We maintain the lawns of housing estates and schools where weedkiller is banned, and our crews still weed by hand. We need a robotic lawn mower that also finds and cuts weeds, which we will fit out site by site.

1. Volume is 50 a year. It is a mid-priced machine, and we can't carry tooling that pays only at thousands.
2. It mows a swath of at least 200 mm. A gardener sets the height by hand, at least from 25 to 45 mm.
3. It finds broadleaf weeds by itself in daylight and cuts each one no more than 20 mm above the soil.
4. Ready to park, with its weeding gear, it fits a bay 700 mm long, 460 mm wide and 310 mm high.
5. One person can carry it: 10.5 kg at most.
6. It works on wet slopes of 20 %, up and down.
7. It runs on an 18 V battery for 1.1 hours a charge, at a mean draw of 25 W.
8. It uses our present boundary wires and charging stations. The station's tongue enters from behind. Its two sprung contacts, 36 mm apart, press down on the machine's contacts 139 mm above the ground.
9. It lives outdoors in rain, dust and wet clippings, from 5 to 40 °C.
10. A press on a stop button, or lifting the machine, stops every drive. The mowing blades stand still within 2 s. The machine must pass EN 50636-2-107.
11. A bump from a shoe or a kerb must not break the weeding gear.
12. Our fitters can take the weeding gear off with hand tools, without opening sealed electronics.

---

**What the lawn asks of the machine**

I plan for 9.3 kg, or 91 N. On a 20 % slope gravity pulls back with 18 N, and I allow 9 N for rolling in grass, so the wheels must push 27 N. The weeding tool meets little resistance, about 2 N from the turf. Its hard cases are the bump and the parking bay.

**Reaching a weed, then fitting the bay**

The plant has to be cut where a camera can see it, which means ahead of the nose. A cutter fixed there makes the machine about 740 mm long, against 700 mm allowed, and drags through the grass while mowing. So the tool must fold.

An arm on a level hinge across the nose has a radius of about 260 mm in side view. Swung up until the machine is no more than 700 mm long, its cutter stands about 440 mm high, and the bay gives 310. An upright hinge folds the arm but doesn't lift it, so it needs a second drive.

I lean the hinge outward, 44° above level. One swing of 96° then carries the cutter from 14 mm above the soil to 182 mm, at the right-hand end of the nose. Parked, the machine is about 630 mm long, 415 wide and 274 high.

**Driving so that it can aim**

The front wheels drive, and two castors trail at the tail. The cutter works 306 mm ahead of the driven axle, so one degree of turn moves it 5 mm. With the driven wheels at the tail, some 340 mm further back, the same degree would move it 11 mm. The blade is 34 mm across, so about 3° of error still hits the plant.

The climb needs 27 N × 0.105 m / 2 = 1.4 N m at each wheel. The 42 mm geared motors give 2 N m, and 5 at peak. They lie across the chassis, in line with the wheels, with 67 mm between their tails.

At 5 N m the 10 mm shaft presses on its key with 1,000 N. Over about 20 mm² that is 49 MPa, too much for nylon. An aluminium hexagon, 17 mm across flats, therefore takes the key and is bonded into the printed wheel.

**Seeing the plant**

The camera hangs under a visor, 257 mm above the ground, and looks 25° forward of straight down. Its axis meets the lawn 310 mm ahead of the axle, on the centre line and about 16 mm beside the point where the cutter works. With a 90° lens, 320 pixels give roughly 1.7 mm each. A lamp sits beside it.

**The swing drive and the bump**

If 0.3 kg of arm all sat at the cutter, lifting it would take 0.3 × 9.81 × 0.126 = 0.37 N m. The turf adds 0.25. The worm gearmotor gives 1.6 N m and locks itself, so it needs no brake. A tolerance ring between its shaft and the hub shaft slips at 2 N m, before the worm suffers.

The cutter runs 175 mm from the hinge line, so a knock along its path is let go at 11 N. With the arm 8° above its cutting position, a push straight from the front has a lever of only 42 mm and must reach 48 N. That bends the 26 × 2 mm link with about 9.5 N m, or 550 MPa. Annealed stainless would yield, so the link is hard-rolled 301. The same push puts about 860 N on one of the two 15 × 24 × 5 bearings, which is near what so small a bearing stands. The mower therefore never drives with the arm down.

**Two kinds of cutting**

Three razors pivot on a disc and sweep 220 mm. A brushless motor turns the disc directly at 2,500 rpm; 0.1 N m is 26 W. Disc, motor and shield hang on a cup that slides in a drum, and a Tr10x2 screw under a knob moves it from 20 to 50 mm. The shield's rim reaches 4 mm below the razors and has slots 6 mm wide, which pass grass.

The weed cutter is a two-winged blade straight on a 17 W motor at 8,000 rpm. It runs 4.5 mm inside a notched sleeve. As drawn, the sleeve's mouth is open, since the weed has to enter.

**Making fifty**

An injection tool for a shell almost 600 mm long would be spread over 50 shells a year. I vacuum form the large skins in ASA, 2.5 to 3.6 mm thick, and rout their openings. This asks for walls that lean and for round shoulders.

Chassis, drum, wheels and smaller mouldings are sintered PA12; those that keep water out are sealed with paint. Hood, arm, cutter housing and electronics case are printed in PETG. Brackets are laser-cut and bent stainless steel. Shafts are turned, and the bearing block is milled.

**Keeping water out and leads whole**

The two chassis halves close on a 3 mm cord in a groove 2.3 mm deep, held by twelve screws. A membrane lets the chassis breathe. The wheel and blade motors have O-rings and lip seals; the weed cutter's motor has a slinger on its shaft.

The cutter's leads run inside the arm, with a slack loop at the hinge and a seal at each end of their bore. The blade motor's lead has slack for the height travel. The weeder has its own board and takes power and data through one M12 plug.

**Stopping**

The stop switch and two lift switches form one safety loop, which holds the drives' transistor on. Each castor drops 10 mm when lifted, which takes its magnet from 2 to 12 mm from the switch. The lift switches open the loop only when both castors hang, so one may dip into a hollow. Lifting the nose alone leaves both loaded, so the controller also switches the transistor off when its sensors feel a raised body or too much tilt. When the loop opens, a relay shorts the blade motor; I estimate 1.6 s to standstill, to be measured against the 2 s allowed.

**Assembly and service**

Wheel drives, battery, main board and sensor boards go into the lower chassis, then drum, cup and disc. The upper chassis closes it. Castors, wheels, posts and the weeder's supports follow, and the body's rubber sockets snap on to the posts. The weeder's base, arm and hood come last.

To remove the weeder, a fitter swings the arm down, takes off the hood (four screws), undoes four screws at the base, and unscrews the M12 plug, which is reached through the hatch.

**Check against the brief**

1. Volume: met, with four forming tools and no injection moulds. Price: not costed; this must be done before release.
2. Swath and height: met, 220 mm and 20 to 50 mm.
3. Cutting height: met, 14 mm at the blade's centre and 15.5 mm at its high edge. Finding weeds, and cutting them through the bars: to be tested.
4. Bay: met, 630 × 415 × 274 mm.
5. Mass: met by estimate, 9.3 kg; to be weighed.
6. Slope: climbing torque met, 1.4 of 2 N m. Grip and downhill running are to be tested. The machine is nose-heavy: I estimate its centre of mass 46 mm behind the axle and 127 mm high. Downhill at 20 %, braking above about 0.16 g lifts the tail and trips the lift switches. The controller therefore brakes, and reverses uphill, at no more than 0.1 g. Weighing must confirm this limit: with the centre of mass 8 mm further forward, even 0.1 g lifts the tail.
7. Running time: 25 W × 1.1 h = 27.5 Wh, from a pack of 37.8 Wh. Met at that mean draw, but the disc alone takes 26 W at full load, so heavy grass shortens the run.
8. Station: contacts met, 36 mm apart with their faces at 139 mm. The buyer has yet to tell me the charging voltage, and whether the tongue fits a notch 84 mm wide that ends 13 mm above them. Boundary wire: sensor boards front and rear, to be tested on site.
9. Weather: missed as drawn, and to be tested. Painted, sintered walls are the doubtful point, and the weed motor sits in a closed PETG housing, so it may run only briefly; how long has to be worked out. The swing motor has only the hood to shelter it, and needs a splash cover.
10. Stops and standard: missed as drawn, and to be tested. The weed cutter's open mouth is the weak spot; it runs only with the arm down, its rim about 7 mm above the soil. Bars across mouth and notches must keep a child's finger off the blade; their gaps have to be tested, as they may hold weeds back. Lifting the nose alone leaves the castors loaded and the lift switches shut; the sensors for tilt and for a raised body then make the controller cut the drives' power, but the disc coasts. The loop needs a transistor of its own, through which the controller can release the brake relay. Lifting by the hood, which stands on the chassis, doesn't raise the body and leaves only tilt, which must ignore a 20 % slope: on level ground the axle can rise almost 70 mm unfelt. The hood or the front wheels need a lift sensor; whether that stops the disc soon enough has to be tested.
11. Bump: missed as drawn, and to be tested. A knock along the swing slips the ring at 11 N. With the arm down a frontal push is marginal, and with the arm about 22° above its cutting position it has no lever and can't slip the ring at all. The parked head also stands outside the bumper, so the body doesn't feel a hit there. A sprung joint between link and arm must yield to frontal pushes; its force has to be worked out, and it may cost aim. The parked head needs a switch that stops the wheels; its place and force have to be worked out too.
12. Removal: met, eight screws and one plug, all outside the sealed chassis and case.

**To do next**

1. Work out and draw the bars, the sprung joint, the head's switch, the lift sensor, the loop's transistor and the splash cover: the model below lacks all six, and its release waits for them.
2. Weigh the machine to confirm the limit for braking and reversing: the slope trials and the machine's release wait for it.

design.py (build123d, millimetres) builds the pieces and their assembly, and ends with product, the parts list, where each made piece names the folder of its shop programs. Part 1 of 4:

FILE: design.py
"""Robotic lawn mower with a camera-guided weeding arm on its nose. x runs to the rear, y to the mower's right."""
import math
from bisect import bisect
from functools import cache

from build123d import *


# ---- Top of the mower: a dome, which droops at nose and tail, and a fender over each wheel
DOME_X, DOME_Z, DOME_R, CROWN_R = 92, 207, 1500, 500
NOSE_DROOP, TAIL_DROOP = (-105, 320), (295, 270)  # where it begins, radius
ARCH = [(-250, 70), (-180, 125), (-135, 159), (-96, 187), (-56, 212), (-28, 223), (0, 226), (24, 223), (46, 215), (70, 201), (100, 176), (150, 122), (200, 60), (420, -200)]  # x, z
ARCH_Y, ARCH_IN_R, ARCH_OUT_R, ARCH_BLEND = 168, 108, 34, 16
SEAM = [(-196, 0), (-191, 50), (-178, 92), (-160, 126), (-138, 151), (-114, 168), (-88, 177), (-50, 181), (0, 182), (60, 181), (130, 176), (183, 166), (230, 151), (275, 130), (301, 113), (324, 90), (342, 62), (352, 30), (355, 0)]
COVER_T, SHELL_T, SKIRT_T, NOSE_T, BOND = 3, 3.6, 3, 2.5, 0.15  # formed skins, bonded where mouldings would clip

# ---- Shell
SHOULDER = [(-212, 0), (-207, 52), (-193, 98), (-174, 135), (-149, 165), (-120, 184), (-88, 193), (-45, 196), (0, 197), (55, 197), (105, 195), (155, 189), (214, 176), (272, 155), (313, 132), (348, 100), (368, 58), (375, 0)]
SHOULDER_R, LEDGE, STATIONS = 11, 30, 96
WALL_LEAN = [(-220, 1.6), (-150, 2.2), (-90, 3.2), (-20, 3.6), (60, 2.2), (130, 1.6), (380, 1.6)]  # x, degrees
BUMPER, BUMPER_Z = [(-220, 7), (-195, 6.5), (-170, 4), (-140, 1), (-110, 0), (380, 0)], (114, 142)  # x, how far it swells; between these heights
HEM = [(-240, 47), (-150, 47), (-100, 42), (-14, 37), (64, 44), (112, 78), (190, 106), (260, 118), (400, 118)]  # x, z of the lower edge
WINDOW_ARCH = [(-104, 98), (-103, 126), (-93, 155), (-70, 181), (-37, 198), (-2, 204), (33, 197), (66, 177), (88, 150), (98, 125)]
WINDOW_SILL = [(14, 86), (-40, 86)]
NOSE_PANEL = [(181, 47), (156, 110)]  # y, z of its lower and upper corner
NOSE_HEM, NOSE_NOTCH, NOSE_TUCK = [(60, 56), (132, 54), (160, 46)], (150, 98), 12  # y, z
NOSE_DOTS, DOT_R, DOT_DEPTH = [(station, z) for station in range(1, 15) for z in (66, 76, 86, 96) if (station + z // 10) % 2], 1.5, 0.4

# ---- Rear skirt
SKIRT_X, SKIRT_Z, FLARE_Z = 108, (44, 128), 104
FLARE = [(0, 0), (180, 0), (240, 11), (290, 28), (330, 40), (355, 39), (368, 34), (380, 30)]  # x, how far it stands out at the hem

# ---- Hatch and its frame
HATCH_X, HATCH_R, HATCH_RISE = (-22, 180), 52, 8  # centres of its round ends; height over the dome
OPENING_R = 56
HATCH_T, HATCH_GAP, RIB_PITCH, RIB_COUNT = 3, 0.5, 9.5, 10
FRAME_SECTION = [(76, 0.2), (76, 1.5), (57, 8), (52.5, 8), (52.5, 4.9), (49, 4.9), (49, 2.4), (53, 2.4), (53, -6), (55.7, -6), (55.7, 0.2), (59, 0.2), (59, 4.5), (68, 1.5), (68, 0.2)]  # radius, height over the dome
HINGE_X, HINGE_RISE, HINGE_PIN, HINGE_LUG = 175.4, 3.2, (3, 14), (42, 49.8)
HATCH_SEAM, HATCH_OPEN, HINGE_TAIL, HATCH_RIB = 1.4, 65, (18, 7.2), (180, 6.5)
FRAME_DOTS = [(x, y) for x in range(22, 170, 8) for y in (62, 66, 70)]
BODY_MAGNET, MAGNET, BRIDGE = (28, 0, 193), (5, 3), (10, 6)  # on a bridge of the frame, over the sensor that feels the body shift or rise
BEARER_PEGS, PEG_HOLE = [(-76, 33), (232, 36)], 8  # they find the top cover, under the frame

# ---- Stop button: a piece of a ring round the frame's rear end
STOP_SECTION = [(77, 199), (91, 203.5), (104, 201), (115, 195)]  # radius, z
STOP_W, STOP_FOOT, STOP_TRAVEL, STOP_EDGE = 96, 186, 5, 1.5
STOP_PINS = [(x, side * y) for x, y in ((255, 39), (280, 36)) for side in (-1, 1)]  # a press at any edge moves the middle by over a third of the travel
STOP_SWITCH, SWITCH_Z, PLUNGER_Z = (268, 0), 170, (168, 178)  # the switch stands on the chassis, so that no wire goes to the body

# ---- Drive wheels; their own z runs outward from the inner face
AXLE_Z, WHEEL_Y, WHEEL_W, RIM_R, LUGS = 105, 150, 28, 101, 30
SPOKES, SPOKE_TIP, SPOKE_W, SPOKE_SINK, DISH_Z, DISH_BLEND, WHEEL_T = 5, 31, 23, 8, 11, 2, 5
TRIM_R, TRIM_BAND, TRIM_T, WHEEL_CLOCK = 89, 4, 2, 65
HUB_R, HUB_Z, HUB_SEAT, HUB_BEAD, CAP_R, CAP_TOP = 12, (-9, 20), 14, 0.9, 22, 31
HUB_FLATS, HUB_BOSS = 17, 32  # a hexagon of aluminium takes the key

# ---- Hood
HOOD_PLAN = [(-219, 0), (-216, 40), (-207, 80), (-194, 114), (-180, 141), (-160, 162), (-132, 175), (-95, 180), (-55, 181), (-10, 170), (30, 110), (45, 0)]
HOOD_TOP, HOOD_T, HOOD_SIDE, HOOD_NOSE, HOOD_TOE = 274, 3.4, (72, 64), (13, 13), 3.5  # the shoulders' width and height; how far the legs lean in
HOOD_REAR = [(-113, 0), (-108, 31), (-93, 65), (-75, 92), (-65, 116), (-65, 137), (-71, 153), (-82, 168), (-93, 178), (-104, 186)]
HOOD_APRON = [(-170, 240), (-111, 241), (-94, 243)]  # along the slanted side view, z
HOOD_MOUTH = [(-94, 243), (-80, 249), (-62, 254), (-44, 253), (-24, 248), (-3, 241), (18, 230), (32, 220), (37, 207), (34, 193), (25, 181), (12, 172), (-6, 164)]
HOOD_FOOT = [(-6, 160), (12, 160), (30, 164), (43, 173), (51, 184), (57, 200)]

# ---- Swing axis and link
PIVOT, AXIS_TILT, LINK_DROP = (-144, -137, 221), 44, 31
SWING_RANGE = (-8, 88)
LINK_W, LINK_T, LINK_UPPER, LINK_LOWER, LINK_BEND, LINK_R = 26, 2, 35, 37, 35, 8
PEG_X, PEG_D, LINK_SCREWS = 28, 8, (18, 38)
AXIS = Vector(0, -math.cos(math.radians(AXIS_TILT)), math.sin(math.radians(AXIS_TILT)))
WING = Plane(PIVOT, x_dir=(-1, 0, 0), z_dir=AXIS).location
SWING = WING * Rot(0, 0, LINK_DROP)
LEG = SWING * Pos(LINK_UPPER, 0, 0) * Rot(0, LINK_BEND, 0)

# ---- Arm and cutter head; the head's x points back along the arm
WORK_POINT, ARM_HEADING = (-314, 0), -51
HEAD = Pos(*WORK_POINT, 0) * Rot(0, 0, ARM_HEADING)
ARM_SECTIONS = [(66, 0, 82, 33, 0, 30, 15), (71, 0, 85.3, 34, 0, 30, 15), (72, 0, 86, 35, 0, 29, 13.8), (84, 0, 98, 47, 16, 26, 14), (133, 0, 153, 46, 24, 25, 13), (143, 0, 161, 34, 28, 29, 13), (178, -3, 178, 28, 14, 25, 13)]  # x, y, z, climb, roll, height, thickness
ARM_BLOCK, ARM_EDGE = ((5, 48), (-16, 12), 13), 1.2  # under the link: x, y, thickness
POD_D, POD_Z, POD_FLOOR, POD_SINK = 38, (43, 93), 5, 2.2
NECK, NECK_W, NECK_BLEND = [(10, 70), (16, 68), (53, 56)], 16, 3  # its underside: x, z
POD_SCREW, POD_CAP = (27, -4), ((-20, 97), (40, 107), 47)  # x, y; the cap's top at its nose and tail, where the tail ends
POD_CAP_SEAT, POD_RIM, POD_CORD = 103, (31, 2.2), 1.5  # an O-ring lies round the rim
SLEEVE = [(25.5, 63), (25.5, 48), (23.5, 41), (22, 41), (21, 26)]  # radius, z
ARM_WAY, TONGUE = 5, (20, 10.5, 12)  # bore for the leads; the arm's tongue in the pod
BUNG, POD_DRAIN, ARM_MAGNET = (2.5, 5.4, 5), 2.5, (-7, 6.3, -3)  # seal at each end of that bore; drain at its lowest point; magnet in the arm's back
CUTTER_MOTOR, CUTTER_SHAFT, CUTTER_FLAT, CUTTER_HOLES = (27.7, 37.8), (2.3, 11), 0.85, 16  # 385 can motor
CUTTER_D, CUTTER_Z, BLADE_W, BLADE_T, BEVEL = 34, 30.5, 8, 1, 25  # the blade runs 4.5 inside the notched rim of the sleeve
CUTTER_HUB, SLINGER, CUTTER_SET_Z = (13, 12), (24, 1.2), 39.3  # diameter, height
CUTTER_TAP = (5.75, 6.5)  # depth of the thread and of its hole
SLEEVE_SCREW_Z, SLEEVE_SEAT = 55, 21.5

# ---- Swing drive, in the link's coordinates
SHAFT_NOSE, SHAFT_FLATS, SHAFT_COLLAR, SHAFT_SEAT, SHAFT_TAP = 10, 8, 17.5, 15, 5  # the link lies on the end of the seat for bearings 6802
SWING_BEARINGS, WING_Z, WING_HOLE = (-9, -21.5), -21.5, 20.5
BLOCK_X, BLOCK_BOSS, BLOCK_FLANGE, BLOCK_TOP = (-32, 18), 28, 4, -2.6
BLOCK_BOLTS = [(13, -20), (13, 20)]
GEARBOX, GEARBOX_HOLES = ((-32, 14), 32, 21.5), [(x, y) for x in (11, -28) for y in (-13, 13)]
SWING_BORE, BLOCK_BORES = (11.5, 12), (20.5, 24)  # reamed and drilled depth; the way through, and the H7 seat of both bearings
SPACER = (21, 23.9, SWING_BEARINGS[0] - SWING_BEARINGS[1] - 5)  # between the outer rings: bore, diameter, length
SLIP_RING = (9.5, 10)  # bore and length for the tolerance ring that lets the arm give way at 2 N m, before the worm does
SLIP_WAVES = (10, 1.1, 0.2)  # count, width, thickness of the strip
SWING_SHAFT, SWING_MOTOR = (8, 13.5), (24.4, 40, -3, -37)  # diameter, length; diameter, length, y, z
WING_PLAN, RIDGE = [(3, -30), (30, -11), (4, 32), (-41, 5), (-28, -22)], -38
PLUG, LINK_WASHER = (19, 5.2), (5.3, 15, 1.2)

# ---- Weeder's base, case and camera
SHEET_T, SHEET_R, FRAME_T, FRAME_R = 2, 2, 3, 3  # covers; what carries load
DECK_Z, DECK_X, DECK_END, RISER_X = 215, (-141, -113), 73, (-147, -116)
DECK_TOP, STAY_LENGTH = DECK_Z + FRAME_T, 60
PAD_Z = DECK_Z - STAY_LENGTH
STRIP_X, STRIP_Y, STRIP_W, STRIP_FOOT, STRIP_BOLT_Z, STRIP_HOLE = -151, 33, 10, 23, 204, 14
STAYS = [(-121, -65), (-121, 65)]
CASE_X, CASE_Y, CASE_TOP, CASE_T, CASE_EAR, GASKET_T = (-152, -113), 50, 248, 2, 8, 3
CASE_RIM = CASE_TOP - 2.2
CASE_SCREWS = [(x, y) for x in (-147, -117) for y in (-54, 54)]
CASE_FEET = [(x, side * y) for x, y in ((-136, 44), (-119, 14)) for side in (-1, 1)]
WEEDER_BOARD, WEEDER_HOLES, WEEDER_AT = (33, 94), [(x, y) for x in (-13, 13) for y in (-43, 43)], (-132.5, 0, 226)
CASE_SOCKETS = {"supply": (9, -1), "swing": (9, -31), "cutter": (-2, -18), "camera": (-2, 19), "lamp": (-2, 9)}  # all on top of the weeder board
HOME_SENSOR = (-13, -27)  # it faces the magnet of the parked arm
CASE_WAYS = {"supply": ((-127, CASE_Y), (0, 1, 0)), "swing": ((-127, -CASE_Y), (0, -1, 0)), "cutter": ((-137, -CASE_Y), (0, -1, 0)),
             "camera": ((CASE_X[0], 20), (-1, 0, 0)), "lamp": ((CASE_X[0], 0), (-1, 0, 0))}  # notches in the rim: leads are laid in with their plugs on
WAY_Z, GROMMET, SUPPLY_HOLE = CASE_RIM - 5, (7.5, 9.5, 5), (-124, 92, 17)  # groove, flange, bore; the hole in the top cover passes an M12 plug
VISOR_X, VISOR_TILT, VISOR_LENGTH, VISOR_Y = -171, 25, 34, (-16, 48)
CAMERA_AT, CAMERA, LENS, CAMERA_HOLES = (21, 0), (24, 6), (14, 10), 18
LAMP_AT, LAMP = (21, 32), (24, 8)
HOOD_LUG, HOOD_SCREWS, HOOD_PINS = ((-112, -105), (44, 64), 219), (223, 235), [(-178, 267), (-124, 267)]

# ---- Chassis
CHASSIS_X, CHASSIS_Y, CHASSIS_R, CHASSIS_T = (-139, 208), 130, (45, 22), 4.5
FLOOR_Z, RIM_Z, RIM_OUT, LID_TOP, LID_T = (70, 75), (134, 142), 5, 152, 4.5
SEAL_D, SEAL_GROOVE = 3, (3.8, 2.3)
EAR_D, EAR_T = 11, 6
EARS = [(-149, 0), (218, 0), *((x, side * y) for x, y in ((-133, 124), (-55, 140), (55, 140), (135, 140), (208, 131)) for side in (-1, 1))]
GUARD_X, GUARD_Z, GUARD_T, GUARD_RIBS, GUARD_SCREWS = (-178, 22), (46, 112), 3.5, (14, 18), [(x, y) for x in (-105, -36) for y in (-90, 90)]
GUARD_WINDOWS = [(-134, -113), (-97, -44), (-28, 12)]
BATTERY, BATTERY_AT, BATTERY_SCREWS = (72, 58, 38), (158, -90, FLOOR_Z[1]), 41.5  # five cells in two layers; it lies far back, against the weeder's weight
BATTERY_PAD, VENT = (44, 20, 3), ((48, 83), 8, 19)  # foam under the strap; place, hole and membrane
MAIN_BOARD, MAIN_HOLES, MAIN_AT = (62, 184), [(x, y) for x in (-26, 26) for y in (-87, 0, 87)], (58, 0, 86)
SENSOR_BOARD, SENSOR_HOLES, SENSORS_AT = (18, 60), [(0, -26), (0, 26)], [(-122, 0, 86), (188, 86, 86)]
KEYPAD, KEYPAD_HOLES, KEYPAD_AT = (84, 54), [(x, y) for x in (-38, 38) for y in (-23, 23)], (66, 0, 183)
MAIN_SOCKETS = {"battery": (-24, 17), "weeder": (-24, -17), "left wheel": (-24, -45), "right wheel": (-24, 45), "front sensor": (-24, -72), "keypad": (-24, 72),
                "blade": (24, -22), "rear sensor": (24, 45), "tail": (24, 70)}
SENSOR_SOCKET, KEYPAD_SOCKET = (0, -13), (0, 14)
BOARD_T, FOIL_T, FOIL_Z = 1.6, 0.5, 190
CONSOLE_X, CONSOLE_Y, CONSOLE_TOP = -22, 53, 181
MAIN_SWITCH, ROCKER = (-2, 20), (13, 19)  # under the hatch; its cut-out
PORTS = [((CONSOLE_X, MAIN_SOCKETS["weeder"][1], 164.5), (-1, 0, 0)), ((CHASSIS_X[1], 96, 121), (1, 0, 0))]  # M12 sockets (IEC 61076-2-101) for the weeder and the tail
PORT_WALL, PORT_THREAD, PORT_NOSE, PORT_PLUG = 3, 16, 14, 40
POSTS, BALL_D, BALL_Z, POST_NECK = [(-90, -72), (-90, 72), (268, -72), (268, 72)], 12, 174, 9
SOCKET_D, SOCKET_Z, SOCKET_LIP, SOCKET_GROOVE = 26, (166, 182), (0.7, 2), (16.5, 21.5)  # the groove lets the body float
STOP_FLOOR, STOP_SPRING, STOP_SPRING_D = (177, 181), (181, 194), (9, 0.6)

# ---- Wheel drives, in the wheel's coordinates
WHEEL_KEY, KEY_Z, KEY_SEAT = (3, 20), 2, 1.8  # parallel key DIN 6885 A
WHEEL_SHAFT, WHEEL_MOTOR, MOTOR_PILOT, MOTOR_CIRCLE = 10, (42, 92), (25, 2), 35
DRIVE_COVER, DRIVE_SPIGOT, DRIVE_SCREWS, SHAFT_SEAL = (56, 4), 46, 22, (18, 4)
WALL_Z = CHASSIS_Y - WHEEL_Y
MOTOR_Z, SEAL_Z = WALL_Z - CHASSIS_T, WALL_Z + DRIVE_COVER[1] + 1

# ---- Cutting unit, drawn at a cutting height of 35
CUT_X, CUT_Z, CUT_TRAVEL, CUT_LEAD = 150, 35, 15, 2
DRUM_D, DRUM_TOP, DRUM_FLANGE, DRUM_CIRCLE, DRUM_CAP = 78, 168, (106, 82, 86), 96, (92, 6, 83)
CUP_D, CUP_Z, CUP_T, CUP_CIRCLE, CUP_LID_T, KEY_W, CUP_WAY_Z = 68, (50, 141), 2.5, 57, 4, 10, 120
CUP_PLAY, WIPER, DRUM_RING = 0.4, (3.5, 2.7, 4.6), 82  # cord, depth and width of the groove round the cup; bore of the flange's O-ring
BLADE_MOTOR, BLADE_SHAFT, BLADE_CIRCLE, BLADE_SEAL, BLADE_SEAL_Z = (42, 45), (8, 3.2), 25, (14, 4), 47
SCREW_D, SCREW_Z, JOURNAL, NUT_BODY, NUT_FLANGE, NUT_HOLES = 10, (116, 190), 8, (14, 11.5), (28, 3.5), 21
KNOB_D, KNOB_Z = 44, (182, 197)
DISC_D, DISC_Z, RAZOR, RAZOR_CIRCLE, RAZOR_PIVOT = 184, (36, 39), (35, 18, 0.6), 168, 6
RAZOR_SCREW, DISC_HUB = (4, 8, 10, 2), 46  # thread, length, head and its height; top of the hub
SHIELD_D, SHIELD_T, SHIELD_RIM, SHIELD_SLOTS = 232, 3, CUT_Z - 4, (60, 6, 8)  # its rim is a comb that reaches under the razors: count, width and height of the slots

# ---- Castors, their carrier and the charging contacts
CASTORS, CASTOR_D, CASTOR_W, TRAIL, FORK_W, FORK_TOP = [(315, -75), (315, 75)], 70, 26, 24, 42, 78
CARRIER_Z, CARRIER_SCREWS, CASTOR_PIN = (86, 116), [(y, z) for y in (-44, 44) for z in (98, 122)], 8
CASTOR_BUSH, CASTOR_DROP = (10, 10, 15, 1), 10  # seat, length, flange and its height; how far a castor drops when the mower is lifted
SPINDLE_Z = (CARRIER_Z[0] - CASTOR_BUSH[3], CARRIER_Z[1] + CASTOR_BUSH[3] + CASTOR_DROP, 133)  # collar, clip, tip
REED, REED_Z, REED_X, REED_HOLES = (19, 28, 6.4), SPINDLE_Z[2] + 2, -16, [(-12.5, -8), (-12.5, 8)]  # lift switch over the magnet in each spindle
CASTOR_HEAD, CLIP_GROOVE, SPINDLE_TAP, AXLE_GRIP = 12, (6, 0.75), (10, 14), FORK_W + 2 * FRAME_T + 0.5
SPINDLE_D, AXLE_D = CASTOR_PIN - 0.08, CASTOR_PIN - 0.05
CONTACT_X, CONTACT_Y, CONTACT_Z, CONTACT_W, CONTACT_T = (322, 358), 18, 138, 14, 1
DOCK = (42, 152)  # y, z of the notch in the tail that takes the charging station's tongue
WINDOW_RIM, WINDOW_RIM_Y = (2, 7), 184.5  # its wall and flange; its inner edge

PILOT = {2.2: 1.7, 2.9: 2.2, 3.5: 2.7, 4.2: 3.2}  # holes for thread-forming screws in nylon
PETG_PILOT = {2.2: 1.9, 2.9: 2.5}
CLEAR = {2.2: 2.6, 2.5: 2.9, 2.9: 3.4, 3: 3.4, 3.5: 4, 4: 4.5, 4.2: 4.8, 5: 5.5}
PITCH = {2.5: 0.45, 3: 0.5, 4: 0.7, 5: 0.8, 12: 1, 16: 1.5}


ON_FLOOR = (Align.CENTER, Align.CENTER, Align.MIN)


def facing(point, way):
    """A place whose z points along `way`."""
    return Plane(point, z_dir=way).location


def post(xy, d, z, mode=Mode.ADD):
    """Feature: an upright round from z[0] to z[1]."""
    add(Solid.make_cylinder(d / 2, z[1] - z[0], Plane((*xy, z[0]))), mode=mode)


def boss(point, way, d, length, mode=Mode.ADD):
    """Feature: a round that starts at `point`."""
    add(Solid.make_cylinder(d / 2, length, Plane(point, z_dir=way)), mode=mode)


def bore(point, way, d, depth):
    """Feature: a hole that enters at `point`."""
    boss(point, way, d, depth, Mode.SUBTRACT)


def lead_in(point, way, d, size=0.6):
    """Feature: the chamfer at a hole's mouth."""
    add(Solid.make_cone(d / 2 + size, d / 2 - size, 2 * size, Plane(point, z_dir=way)), mode=Mode.SUBTRACT)


def magnet_pocket(point, way):
    """Feature: the pocket in which a magnet is glued flush."""
    bore(point, way, MAGNET[0] + 0.2, MAGNET[1])


def block(x, y, z, mode=Mode.ADD):
    """Feature: a box between these limits."""
    add(Solid.make_box(x[1] - x[0], y[1] - y[0], z[1] - z[0], Plane((x[0], y[0], z[0]))), mode=mode)


def flatted(d, flat, both=False):
    """A round with a flat, or two, at `flat` from its centre."""
    with BuildSketch() as section:
        Circle(d / 2)
        with Locations((0, flat)):
            Rectangle(2 * d, 2 * flat if both else 2 * d, align=(Align.CENTER, Align.MAX), mode=Mode.INTERSECT)
    return section.sketch


def turned(*profile):
    """A solid of revolution about z through (radius, z) corners."""
    with BuildPart() as piece:
        with BuildSketch(Plane.XZ):
            Polygon(*profile, align=None)
        revolve(axis=Axis.Z)
    return piece.part


def circle_of(diameter, count, start=0):
    """Points spaced evenly on a circle."""
    return [(diameter / 2 * math.cos(math.radians(a)), diameter / 2 * math.sin(math.radians(a))) for a in steps(start, start + 360, count)[:-1]]


def bent(corners, t, r):
    """The side view of a bent strip: its metal lies to the left of `corners`, and r is the inside radius."""
    points = [Vector(*p) for p in corners]
    lefts = [Vector(0, 0, 1).cross(b - a).normalized() for a, b in zip(points, points[1:])]
    mitres = [lefts[0], *((a + b) / (1 + a.dot(b)) for a, b in zip(lefts, lefts[1:])), lefts[-1]]
    others = [p + m * t for p, m in zip(points, mitres)]
    with BuildSketch() as side:
        Polygon(*points, *others[::-1], align=None)
        for p, q, a, b in zip(points[1:], others[1:], lefts, lefts[1:]):
            inside, outside = (q, p) if a.cross(b).Z > 0 else (p, q)
            fillet(side.vertices().sort_by_distance(outside)[0], r + t)
            fillet(side.vertices().sort_by_distance(inside)[0], r)
    return side.sketch


def tunnel(points, d):
    """Feature: a bore along a line with round corners."""
    reach = lambda a, b, c: 2 * d * math.tan(math.radians((b - a).get_angle(c - b) / 2))
    edges, start = [], points[0]
    for a, b, c in zip(points, points[1:], points[2:]):
        into, out = (b + (p - b).normalized() * reach(a, b, c) for p in (a, c))
        edges += [Edge.make_line(start, into), Edge.make_tangent_arc(into, b - a, out)]
        start = out
    path = Wire([*edges, Edge.make_line(start, points[-1])])
    sweep(Face(Wire.make_circle(d / 2, Plane(points[0], z_dir=points[1] - points[0]))), path, mode=Mode.SUBTRACT)


def round_off(place, x, width, t):
    """Feature: rounds the end of a strip that lies under the plane of `place`, round the point x, on the -x side."""
    with BuildPart(mode=Mode.PRIVATE) as corners:
        with BuildSketch(Plane(place)):
            with Locations((x, 0)):
                Rectangle(width, width + 2, align=(Align.MAX, Align.CENTER))
                Circle(width / 2, mode=Mode.SUBTRACT)
        extrude(amount=-t)
    add(corners.part, mode=Mode.SUBTRACT)


def along(table, x):
    """The value at x of a smooth curve through the table's rows."""
    k = min(max(bisect([row[0] for row in table], x) - 1, 0), len(table) - 2)

    def slope(i):
        if i in (0, len(table) - 1):
            (x0, v0), (x1, v1) = table[max(i - 1, 0)], table[max(i, 1)]
            return (v1 - v0) / (x1 - x0)
        (x0, v0), (x1, v1), (x2, v2) = table[i - 1:i + 2]
        p, q = (v1 - v0) / (x1 - x0), (v2 - v1) / (x2 - x1)
        return 0 if p * q == 0 else (p * (x2 - x1) + q * (x1 - x0)) / (x2 - x0)

    (x0, a), (x1, b) = table[k], table[k + 1]
    h, t = x1 - x0, (x - x0) / (x1 - x0)
    return (1 + 2 * t) * (1 - t) ** 2 * a + t * (1 - t) ** 2 * h * slope(k) + t * t * (3 - 2 * t) * b + t * t * (t - 1) * h * slope(k + 1)


def ease(t):
    t = min(max(t, 0), 1)
    return t * t * (3 - 2 * t)


def steps(a, b, count):
    return [a + (b - a) * (k / count) for k in range(count + 1)]


def up(z):
    return Vector(0, 0, z)


def dome_z(x, y=0, rise=0):
    """Height of the dome, or of a face that lies `rise` over it."""
    ring = DOME_R - CROWN_R + math.sqrt((CROWN_R + rise) ** 2 - y * y)
    return DOME_Z - DOME_R + math.sqrt(ring ** 2 - (x - DOME_X) ** 2)


def top_z(x, y, below=0):
    """Height of the top cover's face, or of a face that lies `below` it."""
    if below:
        return top_z(x, y) - below * math.hypot(1, top_z(x + 0.5, y) - top_z(x - 0.5, y), top_z(x, y + 0.5) - top_z(x, y - 0.5))
    dome = dome_z(x, y) - max(NOSE_DROOP[0] - x, 0) ** 2 / (2 * NOSE_DROOP[1]) - max(x - TAIL_DROOP[0], 0) ** 2 / (2 * TAIL_DROOP[1])
    out = abs(y) - ARCH_Y
    fender = along(ARCH, x) - out * out / (2 * (ARCH_OUT_R if out > 0 else ARCH_IN_R))
    return max(dome, fender) + max(1 - abs(dome - fender) / ARCH_BLEND, 0) ** 3 * ARCH_BLEND / 6


def on_top(p, below=0):
    return Vector(p.X, p.Y, top_z(p.X, p.Y, below))


def stations(half, count=STATIONS):
    """Points at even steps along the right half of a plan outline, from nose to tail, each with the way that points outward."""
    left = [(x, -y) for x, y in half[::-1]]
    line = Edge.make_spline([*left, *half[1:-1], *left])
    between = [(line @ t, up(1).cross(line % t)) for t in steps(1 / 3, 2 / 3, count)[1:-1]]
    return [(Vector(half[0]), Vector(-1, 0, 0)), *between, (Vector(half[-1]), Vector(1, 0, 0))]


def mirrored(p):
    return Vector(p.X, -p.Y, p.Z)


def inset(columns, depth):
    """The columns of points of a skin's right half, moved inward square to the skin."""
    wide = [[mirrored(p) for p in columns[1]], *columns, [mirrored(p) for p in columns[-2]]]
    moved = []
    for before, column, after in zip(wide, columns, wide[2:]):
        gaps = [b - a for a, b in zip(column, column[1:])]
        ways = [gaps[0], *(a.normalized() * b.length + b.normalized() * a.length for a, b in zip(gaps, gaps[1:])), gaps[-1]]
        moved.append([p - way.cross(b - a).normalized() * depth for p, way, a, b in zip(column, ways, before, after)])
    return moved


def wall_between(outer, inner, breaks=()):
    """A wall lofted through pairs of columns; each column is one spline, or several that meet at `breaks`."""
    ends = [0, *breaks, len(outer[0]) - 1]
    run = lambda c: [Edge.make_spline(c[i:j + 1], parameters=list(range(j + 1 - i))) for i, j in zip(ends, ends[1:])]
    return Solid.make_loft([Wire([*run(a), Edge.make_line(a[-1], b[-1]), *run(b), Edge.make_line(b[0], a[0])]) for a, b in zip(outer, inner)])


def wall_point(p, out, z):
    """The shell's outer wall at height z, under the shoulder point p."""
    lean = (top_z(p.X, p.Y, COVER_T + BOND) - z) * math.tan(math.radians(along(WALL_LEAN, p.X)))
    return p + up(z) + out * (lean + along(BUMPER, p.X) * ease((BUMPER_Z[1] - z) / (BUMPER_Z[1] - BUMPER_Z[0])))


def shell_columns():
    """Wall, round shoulder and ledge of the shell's outside, station by station."""
    columns, under = [], COVER_T + BOND
    for p, out in stations(SHOULDER):
        corner = on_top(p, under)
        a, b = wall_point(p, out, corner.Z - SHOULDER_R), on_top(p - out * SHOULDER_R, under)
        wall = [wall_point(p, out, z) for z in steps(24, a.Z, 16)]
        shoulder = [a * (1 - t) ** 2 + corner * 2 * t * (1 - t) + b * t * t for t in steps(0, 1, 6)]
        columns.append(wall + shoulder[1:-1] + [on_top(p - out * d, under) for d in steps(SHOULDER_R, LEDGE, 7)])
    return columns


def both_sides(half):
    return half.fuse(half.mirror(Plane.XZ), glue=True)


def window_sketch(grow=0):
    arch, sill = ([(x * (1 + grow / 100), z + grow * (z - 144) / 60) for x, z in line] for line in (WINDOW_ARCH, WINDOW_SILL))
    with BuildSketch() as window:
        with BuildLine():
            Spline(arch)
            Spline(arch[-1], *sill, arch[0])
        make_face()
        fillet(window.vertices(), 6 + grow / 2)
    return window.sketch


def nose_sketch():
    """The nose panel from the front, as y and z; it runs on below the hem."""
    (y0, z0), (y1, z1) = NOSE_PANEL
    foot = y0 + (y0 - y1) * z0 / (z1 - z0)
    with BuildSketch() as panel:
        Polygon((-foot, 0), (foot, 0), (y1, z1), (-y1, z1), align=None)
        fillet(panel.vertices().group_by(Axis.Y)[-1], 22)
    return panel.sketch


def hem_sketch():
    """What lies under the shell's lower edge, as x and z."""
    with BuildSketch() as hem:
        Polygon((HEM[0][0], 0), (HEM[-1][0], 0), *HEM[::-1], align=None)
        fillet([v for v in hem.vertices() if HEM[0][0] < v.X < HEM[-1][0]], 60)
    return hem.sketch


def make_shell():
    outer = shell_columns()
    inner = inset(outer, SHELL_T)
    for a, b in zip(outer, inner):
        b[-1] = on_top(a[-1], COVER_T + BOND + SHELL_T)
    with BuildPart() as half:
        add(wall_between(outer, inner, breaks=(16, 22)))
        extrude(Plane.XZ * hem_sketch(), amount=250, both=True, mode=Mode.SUBTRACT)
        extrude(Plane.XZ * window_sketch(), amount=-250, mode=Mode.SUBTRACT)
        for x, (y, z) in (((-250, -120), NOSE_NOTCH), ((340, 400), DOCK)):
            block(x, (-y, y), (0, z), Mode.SUBTRACT)
    return both_sides(half.part)


def oval(radius):
    """The right half of a slot round the hatch, from nose to tail."""
    (x0, x1) = HATCH_X
    return Wire([Edge.make_three_point_arc((x0 - radius, 0), (x0 - radius * 0.6, radius * 0.8), (x0, radius)), Edge.make_line((x0, radius), (x1, radius)),
                 Edge.make_three_point_arc((x1, radius), (x1 + radius * 0.6, radius * 0.8), (x1 + radius, 0))])


def cover_spokes():
    """Lines across the top cover in plan, from its rim to its opening."""
    opening = oval(OPENING_R)
    return [steps(p, opening @ t, 30) for (p, out), t in zip(stations(SEAM), steps(0, 1, STATIONS))]


COVER_HOLES = [(STRIP_X + FRAME_T / 2, STRIP_Y, STRIP_HOLE), (*STAYS[1], STRIP_HOLE), *((*peg, PEG_HOLE) for peg in BEARER_PEGS)]  # of the right half


def make_top_cover():
    spokes = cover_spokes()
    with BuildPart() as half:
        add(wall_between(*([[on_top(p, below) for p in spoke] for spoke in spokes] for below in (0, COVER_T))))
        extrude(Pos(0, 0, 170) * stop_sketch(0.7, corner=3.2), amount=50, mode=Mode.SUBTRACT)
        for x, y, d in COVER_HOLES:
            post((x, y), d, (160, 220), Mode.SUBTRACT)
    with BuildPart() as cover:
        add(both_sides(half.part))
        post(SUPPLY_HOLE[:2], SUPPLY_HOLE[2], (160, 220), Mode.SUBTRACT)
    return cover.part


def skirt_columns():
    columns = []
    for p, out in stations(SHOULDER):
        flare = lambda z: along(FLARE, max(p.X, 0)) * 10 * math.log1p(math.exp((FLARE_Z - 14 - z) / 5)) / (2 * (FLARE_Z - 14 - SKIRT_Z[0]))
        columns.append([wall_point(p, out, z) + out * (flare(z) - SHELL_T - BOND) for z in steps(SKIRT_Z[0] - 12, SKIRT_Z[1] + 6, 18)])
    return columns


def make_skirt():
    outer = skirt_columns()
    with BuildPart() as half:
        add(wall_between(outer, inset(outer, SKIRT_T)))
        with Locations((SKIRT_X, 0, SKIRT_Z[0])):
            Box(400, 500, SKIRT_Z[1] - SKIRT_Z[0], align=(Align.MIN, Align.CENTER, Align.MIN), mode=Mode.INTERSECT)
    return both_sides(half.part)


def nose_point(p, out, z):
    """The nose panel's back: it lies on the shell, and tucks under where the shell is open."""
    return wall_point(p, out, z) + out * (BOND - NOSE_TUCK * ease((-165 - p.X) / 32) * (max(96 - z, 0) / 40) ** 2)


def nose_columns():
    return [[nose_point(p, out, z) for z in steps(36, 120, 14)] for p, out in stations(SHOULDER)]


def nose_dots():
    """Centres of the dimples in the nose panel's right half."""
    places = stations(SHOULDER)
    around = lambda k, z: [[nose_point(*places[k + i], z + dz) for dz in (-1, 0, 1)] for i in (-1, 0, 1)]
    return [inset(around(k, z), DOT_DEPTH - DOT_R - NOSE_T)[1][1] for k, z in NOSE_DOTS]


def make_nose_panel():
    inner = nose_columns()
    with BuildPart() as half:
        add(wall_between(inset(inner, -NOSE_T), inner))
        extrude(Plane.YZ * nose_sketch(), amount=-260, mode=Mode.INTERSECT)
        with BuildSketch(Plane.YZ):
            Polygon((-10, 0), (200, 0), (200, NOSE_HEM[-1][1]), *NOSE_HEM[::-1], (-10, NOSE_HEM[0][1]), align=None)
        extrude(amount=-260, mode=Mode.SUBTRACT)
        with Locations(*nose_dots()):
            Sphere(DOT_R, rotation=(0, 0, 180), mode=Mode.SUBTRACT)
    return both_sides(half.part)


def dome(rise, ribs=False):
    """The solid under the dome, or under a face that lies `rise` over it."""
    with BuildPart() as solid:
        with BuildSketch(Plane.YZ.offset(DOME_X)) as section:
            with Locations((0, DOME_Z - CROWN_R)):
                Circle(CROWN_R + rise)
            with Locations((0, DOME_Z - 15)):
                Rectangle(230, 70, mode=Mode.INTERSECT)
            if ribs:
                with Locations(*((y, dome_z(DOME_X, y, rise)) for y in steps(-RIB_PITCH * (RIB_COUNT - 1) / 2, RIB_PITCH * (RIB_COUNT - 1) / 2, RIB_COUNT - 1))):
                    Rectangle(1.1, 1.1, rotation=45, mode=Mode.SUBTRACT)
        axis = Axis((DOME_X, 0, DOME_Z - DOME_R), (0, 1, 0))
        revolve(section.sketch.rotate(axis, -9), axis, 18)
    return solid.part


def hatch_slot(radius):
    with BuildSketch(Plane.XY.offset(170)) as slot:
        with Locations((sum(HATCH_X) / 2, 0)):
            SlotCenterToCenter(HATCH_X[1] - HATCH_X[0], 2 * radius)
    return slot.sketch


HINGE_Z = dome_z(HINGE_X, HATCH_R, HINGE_RISE)


def make_hatch_frame():
    line = oval(HATCH_R)
    section = lambda p, out: Wire.make_polygon([(q := p + out * (r - HATCH_R)) + up(dome_z(q.X, q.Y, rise)) for r, rise in FRAME_SECTION])
    with BuildPart() as half:
        add(Solid.make_loft([section(line @ t, up(1).cross(line % t)) for t in steps(0, 1, 48)]))
        with Locations((HINGE_X, 0, HINGE_Z)):
            Box(24, 2 * (HATCH_R + HATCH_GAP) - 0.1, 14, mode=Mode.SUBTRACT)
            Cylinder(HINGE_PIN[0] / 2 + 0.1, 2 * (HINGE_LUG[0] + HINGE_PIN[1] + 0.3), rotation=(90, 0, 0), mode=Mode.SUBTRACT)
        (length, thick), wall = HINGE_TAIL, (FRAME_SECTION[8][0], FRAME_SECTION[9][0])  # a cheek carries the stop for the hinge's tail
        block((HINGE_X, HINGE_X + length + 0.5), (0, HINGE_LUG[1] + 0.4), (HINGE_Z - 7, HINGE_Z + 7), Mode.SUBTRACT)
        block((HINGE_X - 30, HINGE_X + 6), wall, (HINGE_Z - length - 1, HINGE_Z - 7.5))
        with BuildSketch(Plane.XY.offset(HINGE_Z - length - 1)):
            Polygon((HINGE_X - thick / 2, wall[1]), (HINGE_X - 28, wall[1]), (HINGE_X - 10, HINGE_LUG[0]), (HINGE_X - thick / 2, HINGE_LUG[0]), align=None)
        extrude(amount=8)
        (r0, h0), (r1, h1) = FRAME_SECTION[1:3]
        with Locations(*((x, y, dome_z(x, y, h0 + (h1 - h0) * (y - r0) / (r1 - r0)) + 0.8) for x, y in FRAME_DOTS)):
            Sphere(1.1, rotation=(0, 90, 0), mode=Mode.SUBTRACT)
        (x, y, z), (width, height) = BODY_MAGNET, BRIDGE
        block((x - width / 2, x + width / 2), (0, wall[1] - 0.5), (z, z + height))
    with BuildPart() as frame:
        add(both_sides(half.part))
        magnet_pocket(BODY_MAGNET, (0, 0, 1))
    return frame.part


def make_hatch():
    (length, width), tip = HATCH_RIB, HINGE_X - HATCH_RIB[0]
    with BuildPart() as ribs:  # they carry a push on the open hatch to its lugs
        for y in (HINGE_LUG[0], -HINGE_LUG[0] - width):
            with BuildSketch(Plane.XZ.offset(-y)):
                Polygon((HINGE_X, HINGE_Z - 3), (HINGE_X - 20, HINGE_Z - 6), (HINGE_X - length / 3, HINGE_Z - 4), (tip, dome_z(tip, y, HATCH_RISE - HATCH_T + 1)), (tip, 230), (HINGE_X, 230), align=None)
            extrude(amount=width, dir=(0, 1, 0))
        add(dome(HATCH_RISE - HATCH_T + 1), mode=Mode.INTERSECT)
    with BuildPart() as hatch:
        extrude(hatch_slot(HATCH_R), amount=60)
        add(dome(HATCH_RISE, ribs=True), mode=Mode.INTERSECT)
        add(dome(HATCH_RISE - HATCH_T), mode=Mode.SUBTRACT)
        split(bisect_by=Plane.YZ.offset(HATCH_X[1]), keep=Keep.BOTTOM)
        add(ribs.part)
        with Locations((HATCH_X[0] - HATCH_R, 0, 200)):
            Cylinder(11, 30, rotation=(0, 0, 180), mode=Mode.SUBTRACT)  # finger notch
        for side in (-1, 1):
            with BuildSketch(Plane.XZ.offset(-side * HINGE_LUG[0])):  # lug with a tail that stops the open hatch
                with Locations(Pos(HINGE_X, HINGE_Z) * Rot(0, 0, HATCH_OPEN - 90)):
                    Circle(HINGE_TAIL[1] / 2)
                    Rectangle(*HINGE_TAIL, align=(Align.MIN, Align.CENTER))
            extrude(amount=HINGE_LUG[1] - HINGE_LUG[0], dir=(0, side, 0))
            bore((HINGE_X, side * (HINGE_LUG[0] - 1), HINGE_Z), (0, side, 0), HINGE_PIN[0] + 0.1, HINGE_PIN[1])
    return hatch.part


def make_hatch_panel():
    x = HATCH_X[1] + HATCH_SEAM
    z = dome_z(x, 0, HATCH_RISE) - 0.5
    with BuildPart() as panel:
        extrude(hatch_slot(HATCH_R), amount=60)
        add(dome(HATCH_RISE, ribs=True), mode=Mode.INTERSECT)
        add(dome(HATCH_RISE - HATCH_T), mode=Mode.SUBTRACT)
        split(bisect_by=Plane.YZ.offset(x), keep=Keep.TOP)
        with BuildSketch(Plane.XZ) as undercut:  # the hatch's edge dives under it
            Polygon((x - 1, z + 0.4), (x - 1, z - 4), (x + 4.2, z - 4), align=None)
        axis = Axis((0, 0, z - CROWN_R - HATCH_RISE), (1, 0, 0))
        revolve(undercut.sketch.rotate(axis, -7), axis, 14, mode=Mode.SUBTRACT)
    return panel.part


def stop_sketch(grow=0, corner=2.5):
    with BuildSketch() as plan:
        with Locations((HATCH_X[1], 0)):
            Circle(STOP_SECTION[-1][0] + grow)
            Circle(STOP_SECTION[0][0] - grow, mode=Mode.SUBTRACT)
            Rectangle(130, STOP_W + 2 * grow, align=(Align.MIN, Align.CENTER), mode=Mode.INTERSECT)
        fillet(plan.vertices(), corner)
    return plan.sketch


def make_stop_button():
    def crest(drop):
        with BuildPart() as ring:
            with BuildSketch(Plane.XZ) as section:
                Polygon((HATCH_X[1] + 70, 170), (HATCH_X[1] + 119, 170), (HATCH_X[1] + 119, STOP_SECTION[-1][1] - 2 - drop), *((HATCH_X[1] + r, z - drop) for r, z in STOP_SECTION[2:0:-1]), (HATCH_X[1] + 70, STOP_SECTION[0][1] - 3 - drop), align=None)
                fillet(section.vertices().sort_by(Axis.Y)[-2:], 6)
            revolve(axis=Axis((HATCH_X[1], 0, 0), (0, 0, 1)))
        return ring.part

    with BuildPart() as room:
        extrude(Pos(0, 0, STOP_FOOT) * stop_sketch(-2, corner=0.8), amount=30)
        add(crest(2.5), mode=Mode.INTERSECT)
    with BuildPart() as button:
        extrude(Pos(0, 0, STOP_FOOT) * stop_sketch(), amount=30)
        add(crest(0), mode=Mode.INTERSECT)
        sides = [face for face in button.faces() if face.bounding_box().min.Z < STOP_FOOT + 0.1]
        fillet([edge for face in sides for edge in face.edges() if edge.bounding_box().min.Z > STOP_FOOT + 1], STOP_EDGE)
        add(room.part, mode=Mode.SUBTRACT)
        with BuildPart():
            for x, y in STOP_PINS:  # guide pins, each with a seat for its spring
                post((x, y), 7, (STOP_FLOOR[0], 210))
                post((x, y), 10.5, (STOP_SPRING[1], 210))
                bore((x, y, STOP_FLOOR[0]), (0, 0, 1), PILOT[2.9], 11)
            post(STOP_SWITCH, 10, (PLUNGER_Z[1], 210))
            add(crest(1), mode=Mode.INTERSECT)
    return button.part


def spoke_sketch(width, tip, angles):
    with BuildSketch() as spokes:
        for angle in angles:
            with Locations(Rot(0, 0, angle) * Pos((tip + 120) / 2, 0)):
                SlotOverall(120 - tip, width)
    return spokes.sketch


SPOKE_ANGLES = steps(0, 360, SPOKES)[:-1]


def spoke_cone(low, high):
    """What lies over the dished face of the spokes."""
    slope = SPOKE_SINK / (TRIM_R - SPOKE_TIP)
    rim = WHEEL_W + slope
    return turned((0, rim - slope * (TRIM_R + 1) + low), (TRIM_R + 1, rim + low), (TRIM_R + 1, rim + high), (0, rim - slope * (TRIM_R + 1) + high))


def make_wheel():
    def dished(wall):
        """The pockets between the spokes, grown by `wall`."""
        with BuildPart() as pockets:
            with Locations((0, 0, DISH_Z - wall)):
                Cone(TRIM_R - 12 + wall, TRIM_R - TRIM_BAND + wall, WHEEL_W - DISH_Z + wall, align=ON_FLOOR)
            for angle in SPOKE_ANGLES:
                flank = [Pos(0, 0, z) * spoke_sketch(SPOKE_W + 2 * (more - wall), SPOKE_TIP - more + wall, [angle]) for z, more in ((DISH_Z - wall, 4), (WHEEL_W, 0))]
                loft([s.face() for s in flank], mode=Mode.SUBTRACT)
            if not wall:
                fillet(pockets.faces().sort_by(Axis.Z)[0].edges(), DISH_BLEND)
            add(spoke_cone(-wall, WHEEL_W))
        return pockets.part

    with BuildPart() as room:
        Cylinder(RIM_R - WHEEL_T, WHEEL_W - WHEEL_T, align=ON_FLOOR)
        add(dished(WHEEL_T), mode=Mode.SUBTRACT)
    with BuildPart() as wheel:
        Cylinder(RIM_R, WHEEL_W, align=ON_FLOOR)
        fillet(wheel.edges().filter_by(GeomType.CIRCLE).sort_by(Axis.Z)[-1], 3)
        add(dished(0), mode=Mode.SUBTRACT)
        add(room.part, mode=Mode.SUBTRACT)
        for row, z in enumerate((0, 13)):  # two staggered rows of lugs
            with BuildSketch(Plane.XY.offset(z)):
                with PolarLocations(RIM_R + 2, LUGS, start_angle=row * 180 / LUGS):
                    Trapezoid(12, 6, 72, rotation=-90)
                Circle(AXLE_Z, mode=Mode.INTERSECT)
            extrude(amount=12)
        post((0, 0), 2 * HUB_R, HUB_Z)
        post((0, 0), HUB_BOSS, (HUB_Z[0], DISH_Z - 1))
        with BuildSketch(Plane.XY.offset(2)):  # ribs behind the dish
            with PolarLocations((RIM_R + HUB_R - 4) / 2, SPOKES, start_angle=180 / SPOKES):
                Rectangle(RIM_R - HUB_R, 3)
        extrude(amount=DISH_Z - 3)
        with BuildSketch(Plane.XZ):  # bead on which the cap snaps; its back slopes, so that the cap can be prised off
            Polygon((HUB_R - 1, HUB_Z[1] - 4 - HUB_BEAD), (HUB_R + HUB_BEAD, HUB_Z[1] - 3), (HUB_R + HUB_BEAD, HUB_Z[1] - 2.4), (HUB_R - 1, HUB_Z[1]), align=None)
        revolve(axis=Axis.Z)
        with BuildSketch(Plane.XY.offset(HUB_Z[0])):
            RegularPolygon(HUB_FLATS / 2 + BOND, 6, major_radius=False, rotation=30)
        extrude(amount=HUB_SEAT - HUB_Z[0], mode=Mode.SUBTRACT)
        lead_in((0, 0, HUB_Z[0]), (0, 0, 1), HUB_FLATS + 2, 1.5)
        bore((0, 0, HUB_SEAT), (0, 0, 1), CLEAR[4], 10)
    return wheel.part


KEYWAY_TOP = WHEEL_SHAFT / 2 - KEY_SEAT + WHEEL_KEY[0] + 0.2


def make_wheel_hub():
    with BuildPart() as hub:
        with BuildSketch(Plane.XY.offset(HUB_Z[0])):
            RegularPolygon(HUB_FLATS / 2, 6, major_radius=False, rotation=30)
            Circle(WHEEL_SHAFT / 2, mode=Mode.SUBTRACT)
        extrude(amount=HUB_SEAT - HUB_Z[0])
        block((-WHEEL_KEY[0] / 2, WHEEL_KEY[0] / 2), (0, KEYWAY_TOP), (HUB_Z[0], HUB_SEAT), Mode.SUBTRACT)  # DIN 6885, 3 JS9
        lead_in((0, 0, HUB_Z[0]), (0, 0, 1), WHEEL_SHAFT, 0.5)
    return hub.part


def make_wheel_trim():
    with BuildPart() as trim:
        with BuildSketch(Plane.XY.offset(DISH_Z)) as band:
            Circle(TRIM_R)
            Circle(TRIM_R - TRIM_BAND, mode=Mode.SUBTRACT)
            add(spoke_sketch(SPOKE_W - 1, SPOKE_TIP + 0.5, SPOKE_ANGLES[1:]))
            add(spoke_sketch(SPOKE_W - 5, SPOKE_TIP + 1.5, SPOKE_ANGLES[:1]))
            add(spoke_sketch(SPOKE_W - 1 - 2 * TRIM_BAND, SPOKE_TIP + 9, SPOKE_ANGLES[1:]), mode=Mode.SUBTRACT)
            Circle(TRIM_R, mode=Mode.INTERSECT)
            fillet([v for v in band.vertices() if math.hypot(v.X, v.Y) > 80], 1.5)
        extrude(amount=WHEEL_W)
        add(spoke_cone(0.1, TRIM_T), mode=Mode.INTERSECT)
    return trim.part


def make_wheel_cap():
    with BuildPart() as cap:
        with BuildSketch(Plane.XZ) as section:
            Polygon((0, CAP_TOP - 2), (0, CAP_TOP), (CAP_R - 2, CAP_TOP - 1), (CAP_R, DISH_Z), (CAP_R - 2, DISH_Z), (CAP_R - 4, CAP_TOP - 3), align=None)
            fillet(section.vertices().filter_by_position(Axis.X, CAP_R - 2.5, CAP_R).sort_by(Axis.Y)[-1], 9)
            fillet(section.vertices().filter_by_position(Axis.X, CAP_R - 4.1, CAP_R - 3.9).sort_by(Axis.Y)[0], 7)
        revolve(axis=Axis.Z)
        with BuildPart() as catches:  # six fingers reach 0.75 behind the bead; their ramps let go at about 20 N
            with BuildSketch(Plane.XZ):
                inner, barb = HUB_R + HUB_BEAD + 0.15, HUB_R + 0.15
                Polygon((inner, CAP_TOP - 1.5), (inner, HUB_Z[1] - 3), (barb, HUB_Z[1] - 3 - HUB_BEAD), (barb, HUB_Z[1] - 4.6), (inner + 0.3, DISH_Z + 1), (inner + 1.2, DISH_Z + 1), (inner + 1.2, CAP_TOP - 1.5), align=None)
            revolve(axis=Axis.Z)
            with PolarLocations(HUB_R, 6):
                Box(8, 6, 2 * CAP_TOP, mode=Mode.SUBTRACT)
        with Locations(Rot(0, 0, 180 / SPOKES) * Pos(CAP_R, 0, DISH_Z)):  # notch for a screwdriver
            Box(6, 6, 3, mode=Mode.SUBTRACT)
    return cap.part

def hood_body(wall):
    """The right half of the hood as a solid; with `wall`, the room in it."""
    rings, middle, width = [], -80, max(y for x, y in HOOD_PLAN)
    belt = HOOD_TOP - HOOD_SIDE[1]
    for z in [*steps(150 - wall, belt, 7)[:-1], *(belt + (HOOD_SIDE[1] - wall) * math.sin(math.radians(a)) for a in steps(0, 90, 14))]:
        tuck = lambda w, h: wall + (w - wall) * (1 - math.sqrt(max(1 - (max(z - HOOD_TOP + h, 0) / (h - wall)) ** 2, 0))) + HOOD_TOE * (max(belt - z, 0) / 50) ** 2
        fx, fy = 1 - tuck(*HOOD_NOSE) / (middle - HOOD_PLAN[0][0]), 1 - tuck(*HOOD_SIDE) / width
        half = [Vector(middle + (p.X - middle) * fx, p.Y * fy, z) for p, out in stations(HOOD_PLAN, 20)]
        ways = [(0, (half[1] - half[0]).length, 0), (0, -(half[-1] - half[-2]).length, 0)]
        rings.append(Wire([Edge.make_spline(half, ways, parameters=list(range(21)), scale=False), Edge.make_line(half[-1], half[0])]))
    return Solid.make_loft(rings)


@cache
def hood_half():
    """The one-piece hood is wider than the printer's bed, so it is two bonded halves."""
    with BuildPart() as hood:
        add(hood_body(0))
        add(hood_body(HOOD_T), mode=Mode.SUBTRACT)
        with BuildSketch(Plane.XY.offset(140)):
            with BuildLine():
                Spline(HOOD_REAR, tangents=[(0, 1), (-0.8, 0.6)])
                Polyline(HOOD_REAR[-1], (HOOD_REAR[-1][0], 200), (60, 200), (60, -5), (HOOD_REAR[0][0], -5), HOOD_REAR[0])
            make_face()
        extrude(amount=140, mode=Mode.SUBTRACT)
        with BuildSketch(Plane((0, 0, 0), x_dir=(1, 1, 0), z_dir=(1, -1, 0))) as mouth:
            with BuildLine():
                Polyline(HOOD_FOOT[-1], (90, 200), (90, 140), (HOOD_APRON[0][0], 140), *HOOD_APRON)
                Spline(HOOD_MOUTH)
                RadiusArc(HOOD_MOUTH[-1], HOOD_FOOT[0], -2.2)
                Spline(HOOD_FOOT)
            make_face()
        extrude(amount=-300, mode=Mode.SUBTRACT)
        (x0, x1), (y0, y1), foot = HOOD_LUG  # lug on the back of the case, with a gusset over its lid
        block((x0, x1), (y0, y1), (foot, HOOD_TOP - 1))
        with BuildSketch(Plane.XZ.offset(-y1)):
            Polygon((x0 + 1, CASE_TOP + 4), (x0 + 1, HOOD_TOP - 1), (x0 - 58, HOOD_TOP - 1), align=None)
        extrude(amount=5)
        for z in HOOD_SCREWS:
            bore((x0, CASE_SCREWS[-1][1], z), (1, 0, 0), CLEAR[3], x1 - x0)
        (front, z), (rear, z) = HOOD_PINS  # flange along the joint, in which two pins find the other half
        block((front - 5, rear + 5), (0, HINGE_PIN[1] / 2 + 2), (z - 4, HOOD_TOP - 1))
        for x, z in HOOD_PINS:
            bore((x, 0, z), (0, 1, 0), HINGE_PIN[0] + 0.2, HINGE_PIN[1] / 2 + 0.5)
            lead_in((x, 0, z), (0, 1, 0), HINGE_PIN[0] + 0.2, 0.3)
    return hood.part


def make_hood_right():
    with BuildPart() as hood:
        add(hood_half())
    return hood.part


def make_hood_left():
    with BuildPart() as hood:
        add(hood_half().mirror(Plane.XZ))
    return hood.part


def make_link():
    end = Vector(LINK_UPPER, 0) + Vector(LINK_LOWER + LINK_W / 2, 0).rotate(Axis.Z, -LINK_BEND)
    with BuildPart() as link:
        extrude(Plane.XZ * bent([end, (LINK_UPPER, 0), (-LINK_W / 2, 0)], LINK_T, LINK_R), amount=LINK_W / 2, both=True)
        round_off(Location(), 0, LINK_W, LINK_T)
        round_off(SWING.inverse() * LEG * Rot(0, 0, 180), -LINK_LOWER, LINK_W, LINK_T)
        extrude(flatted(SHAFT_NOSE + 0.1, SHAFT_FLATS / 2 + 0.05, both=True), amount=-LINK_T, mode=Mode.SUBTRACT)
        with BuildSketch(Plane(SWING.inverse() * LEG)):
            with Locations((PEG_X, 0)):
                Circle(PEG_D / 2 + 0.1)
            with Locations(*((x, 0) for x in LINK_SCREWS)):
                Circle(3.4 / 2)
        extrude(amount=-LINK_T, mode=Mode.SUBTRACT)
    return link.part


def arm_station(x, y, z, climb, roll, *size):
    """A frame in the head's coordinates: z along the arm, x over its broad face, y toward its back."""
    return Pos(x, y, z) * Rot(0, -climb, 0) * Rot(-roll, 0, 0) * Rot(0, 90, 0)


def arm_section(row, place=Location()):
    with BuildSketch(Plane(place * arm_station(*row))) as section:
        Rectangle(*row[-2:])
        chamfer(section.vertices(), ARM_EDGE)
    return section.sketch.face()


ARM = HEAD * arm_station(*ARM_SECTIONS[4]) * Rot(90, 0, 0)  # the arm's own z stands on its broad face


def arm_way():
    """The way of the cutter's leads, from the end of the tongue to the link."""
    first = HEAD * arm_station(*ARM_SECTIONS[0])
    places = [first * Pos(0, 0, -TONGUE[2] - 1), *(HEAD * Pos(row[:3]) for row in (ARM_SECTIONS[2], *ARM_SECTIONS[4:6])), LEG * Pos(48, -5, -7), LEG * Pos(30, -9, -9), LEG * Pos(ARM_BLOCK[0][0] - 1, -9, -9)]
    return [place.position for place in places]


def pod_way():
    """The same, from the socket to the top of the motor."""
    return [(arm_station(*ARM_SECTIONS[0]) * Pos(0, 0, -TONGUE[2] + 1)).position, Vector(38, 2.5, 76), Vector(11, 2.5, POD_Z[1] - 3.5)]


ARM_EYE = HEAD * arm_station(*ARM_SECTIONS[4]) * Pos(ARM_MAGNET) * Rot(90, 0, 0)  # its z points into the arm


def make_arm():
    head, leg = ARM.inverse() * HEAD, ARM.inverse() * LEG
    (x0, x1), (y0, y1), thick = ARM_BLOCK
    with BuildPart() as arm:
        with BuildSketch(Plane(leg).offset(-LINK_T)):  # pad under the link
            Polygon((x0, y0), (x1 - 14, y0), (x1, y0 + 12), (x1, y1 - 6), (x1 - 6, y1), (x0, y1), align=None)
        extrude(amount=-thick)
        chamfer(arm.faces().sort_by(Axis(leg.position, Plane(leg).z_dir))[0].edges(), 3)
        loft([arm_section(row, head) for row in ARM_SECTIONS], ruled=True)
        with BuildSketch(Plane(leg).offset(-LINK_T)):
            with Locations((LINK_LOWER - 12, 0)):
                SlotCenterToCenter(24, LINK_W + 0.6)
        extrude(amount=12, mode=Mode.SUBTRACT)
        with Locations(leg * Pos(PEG_X, 0, -LINK_T)):
            Cylinder(PEG_D / 2 - 0.05, LINK_T + 0.4, align=ON_FLOOR)
        for x in LINK_SCREWS:
            bore((leg * Pos(x, 0, -LINK_T)).position, Plane(leg).z_dir * -1, 4, 8)
        with Locations(head * arm_station(*ARM_SECTIONS[0])):
            Box(*TONGUE, align=(Align.CENTER, Align.CENTER, Align.MAX))
        tunnel([(ARM.inverse() * Pos(p)).position for p in arm_way()], ARM_WAY)
        eye = Plane(ARM.inverse() * ARM_EYE)
        magnet_pocket(eye.origin, eye.z_dir)
        bore(eye.origin, -eye.z_dir, MAGNET[0] + 0.2, 1)
    return arm.part


def make_pod():
    joint = arm_station(*ARM_SECTIONS[0])
    low, high = ((joint * Pos(side * ARM_SECTIONS[0][-2] / 2, 0, -BOND)).position for side in (1, -1))
    with BuildPart() as pod:
        with BuildSketch(Plane.XZ) as neck:
            Polygon(*NECK, (low.X, low.Z), (high.X, high.Z), (high.X - 3, POD_Z[1]), (NECK[0][0], POD_Z[1]), align=None)
            fillet(neck.vertices().sort_by(Axis.Y)[0], 14)
        extrude(amount=NECK_W / 2, both=True)
        post((0, 0), POD_D, POD_Z)
        fillet([edge for edge in pod.edges().filter_by(Axis.Z) if abs(abs(edge.center().Y) - NECK_W / 2) < 0.01 and edge.center().X < POD_D / 2], NECK_BLEND)
        with Locations((*POD_SCREW, POD_Z[1])):
            Cone(4.5, 7.5, 19, align=(Align.CENTER, Align.CENTER, Align.MAX))
        post((0, 0), POD_RIM[0], (POD_Z[1], POD_Z[1] + POD_RIM[1]))  # rim that finds the cap
        post((0, 0), CUTTER_MOTOR[0] + 0.5, (POD_Z[0] + POD_FLOOR, POD_Z[1] + POD_RIM[1]), Mode.SUBTRACT)
        lead_in((0, 0, POD_Z[1] + POD_RIM[1]), (0, 0, -1), CUTTER_MOTOR[0] + 0.5, 0.4)
        bore((0, 0, POD_Z[0]), (0, 0, 1), CUTTER_SHAFT[0] + 2, POD_FLOOR)
        bore((0, 0, POD_Z[0] + POD_FLOOR), (0, 0, -1), 10.3, 2.3)
        for x, y in circle_of(CUTTER_HOLES, 2):
            bore((x, y, POD_Z[0]), (0, 0, 1), CLEAR[2.5], POD_FLOOR)
            bore((x, y, POD_Z[0]), (0, 0, 1), 5.4, POD_SINK)
        bore((*POD_SCREW, POD_Z[1]), (0, 0, -1), PETG_PILOT[2.9], 11)
        bore((0, POD_D / 2 + 1, SLEEVE_SCREW_Z), (0, -1, 0), 4, 7)
        with Locations(joint):
            Box(TONGUE[0] + 0.4, TONGUE[1] + 0.4, TONGUE[2] + 0.4, align=(Align.CENTER, Align.CENTER, Align.MAX), mode=Mode.SUBTRACT)
        tunnel(pod_way(), ARM_WAY)
        bore(pod_way()[1] + up(1), (0, 0, -1), POD_DRAIN, 25)
    return pod.part
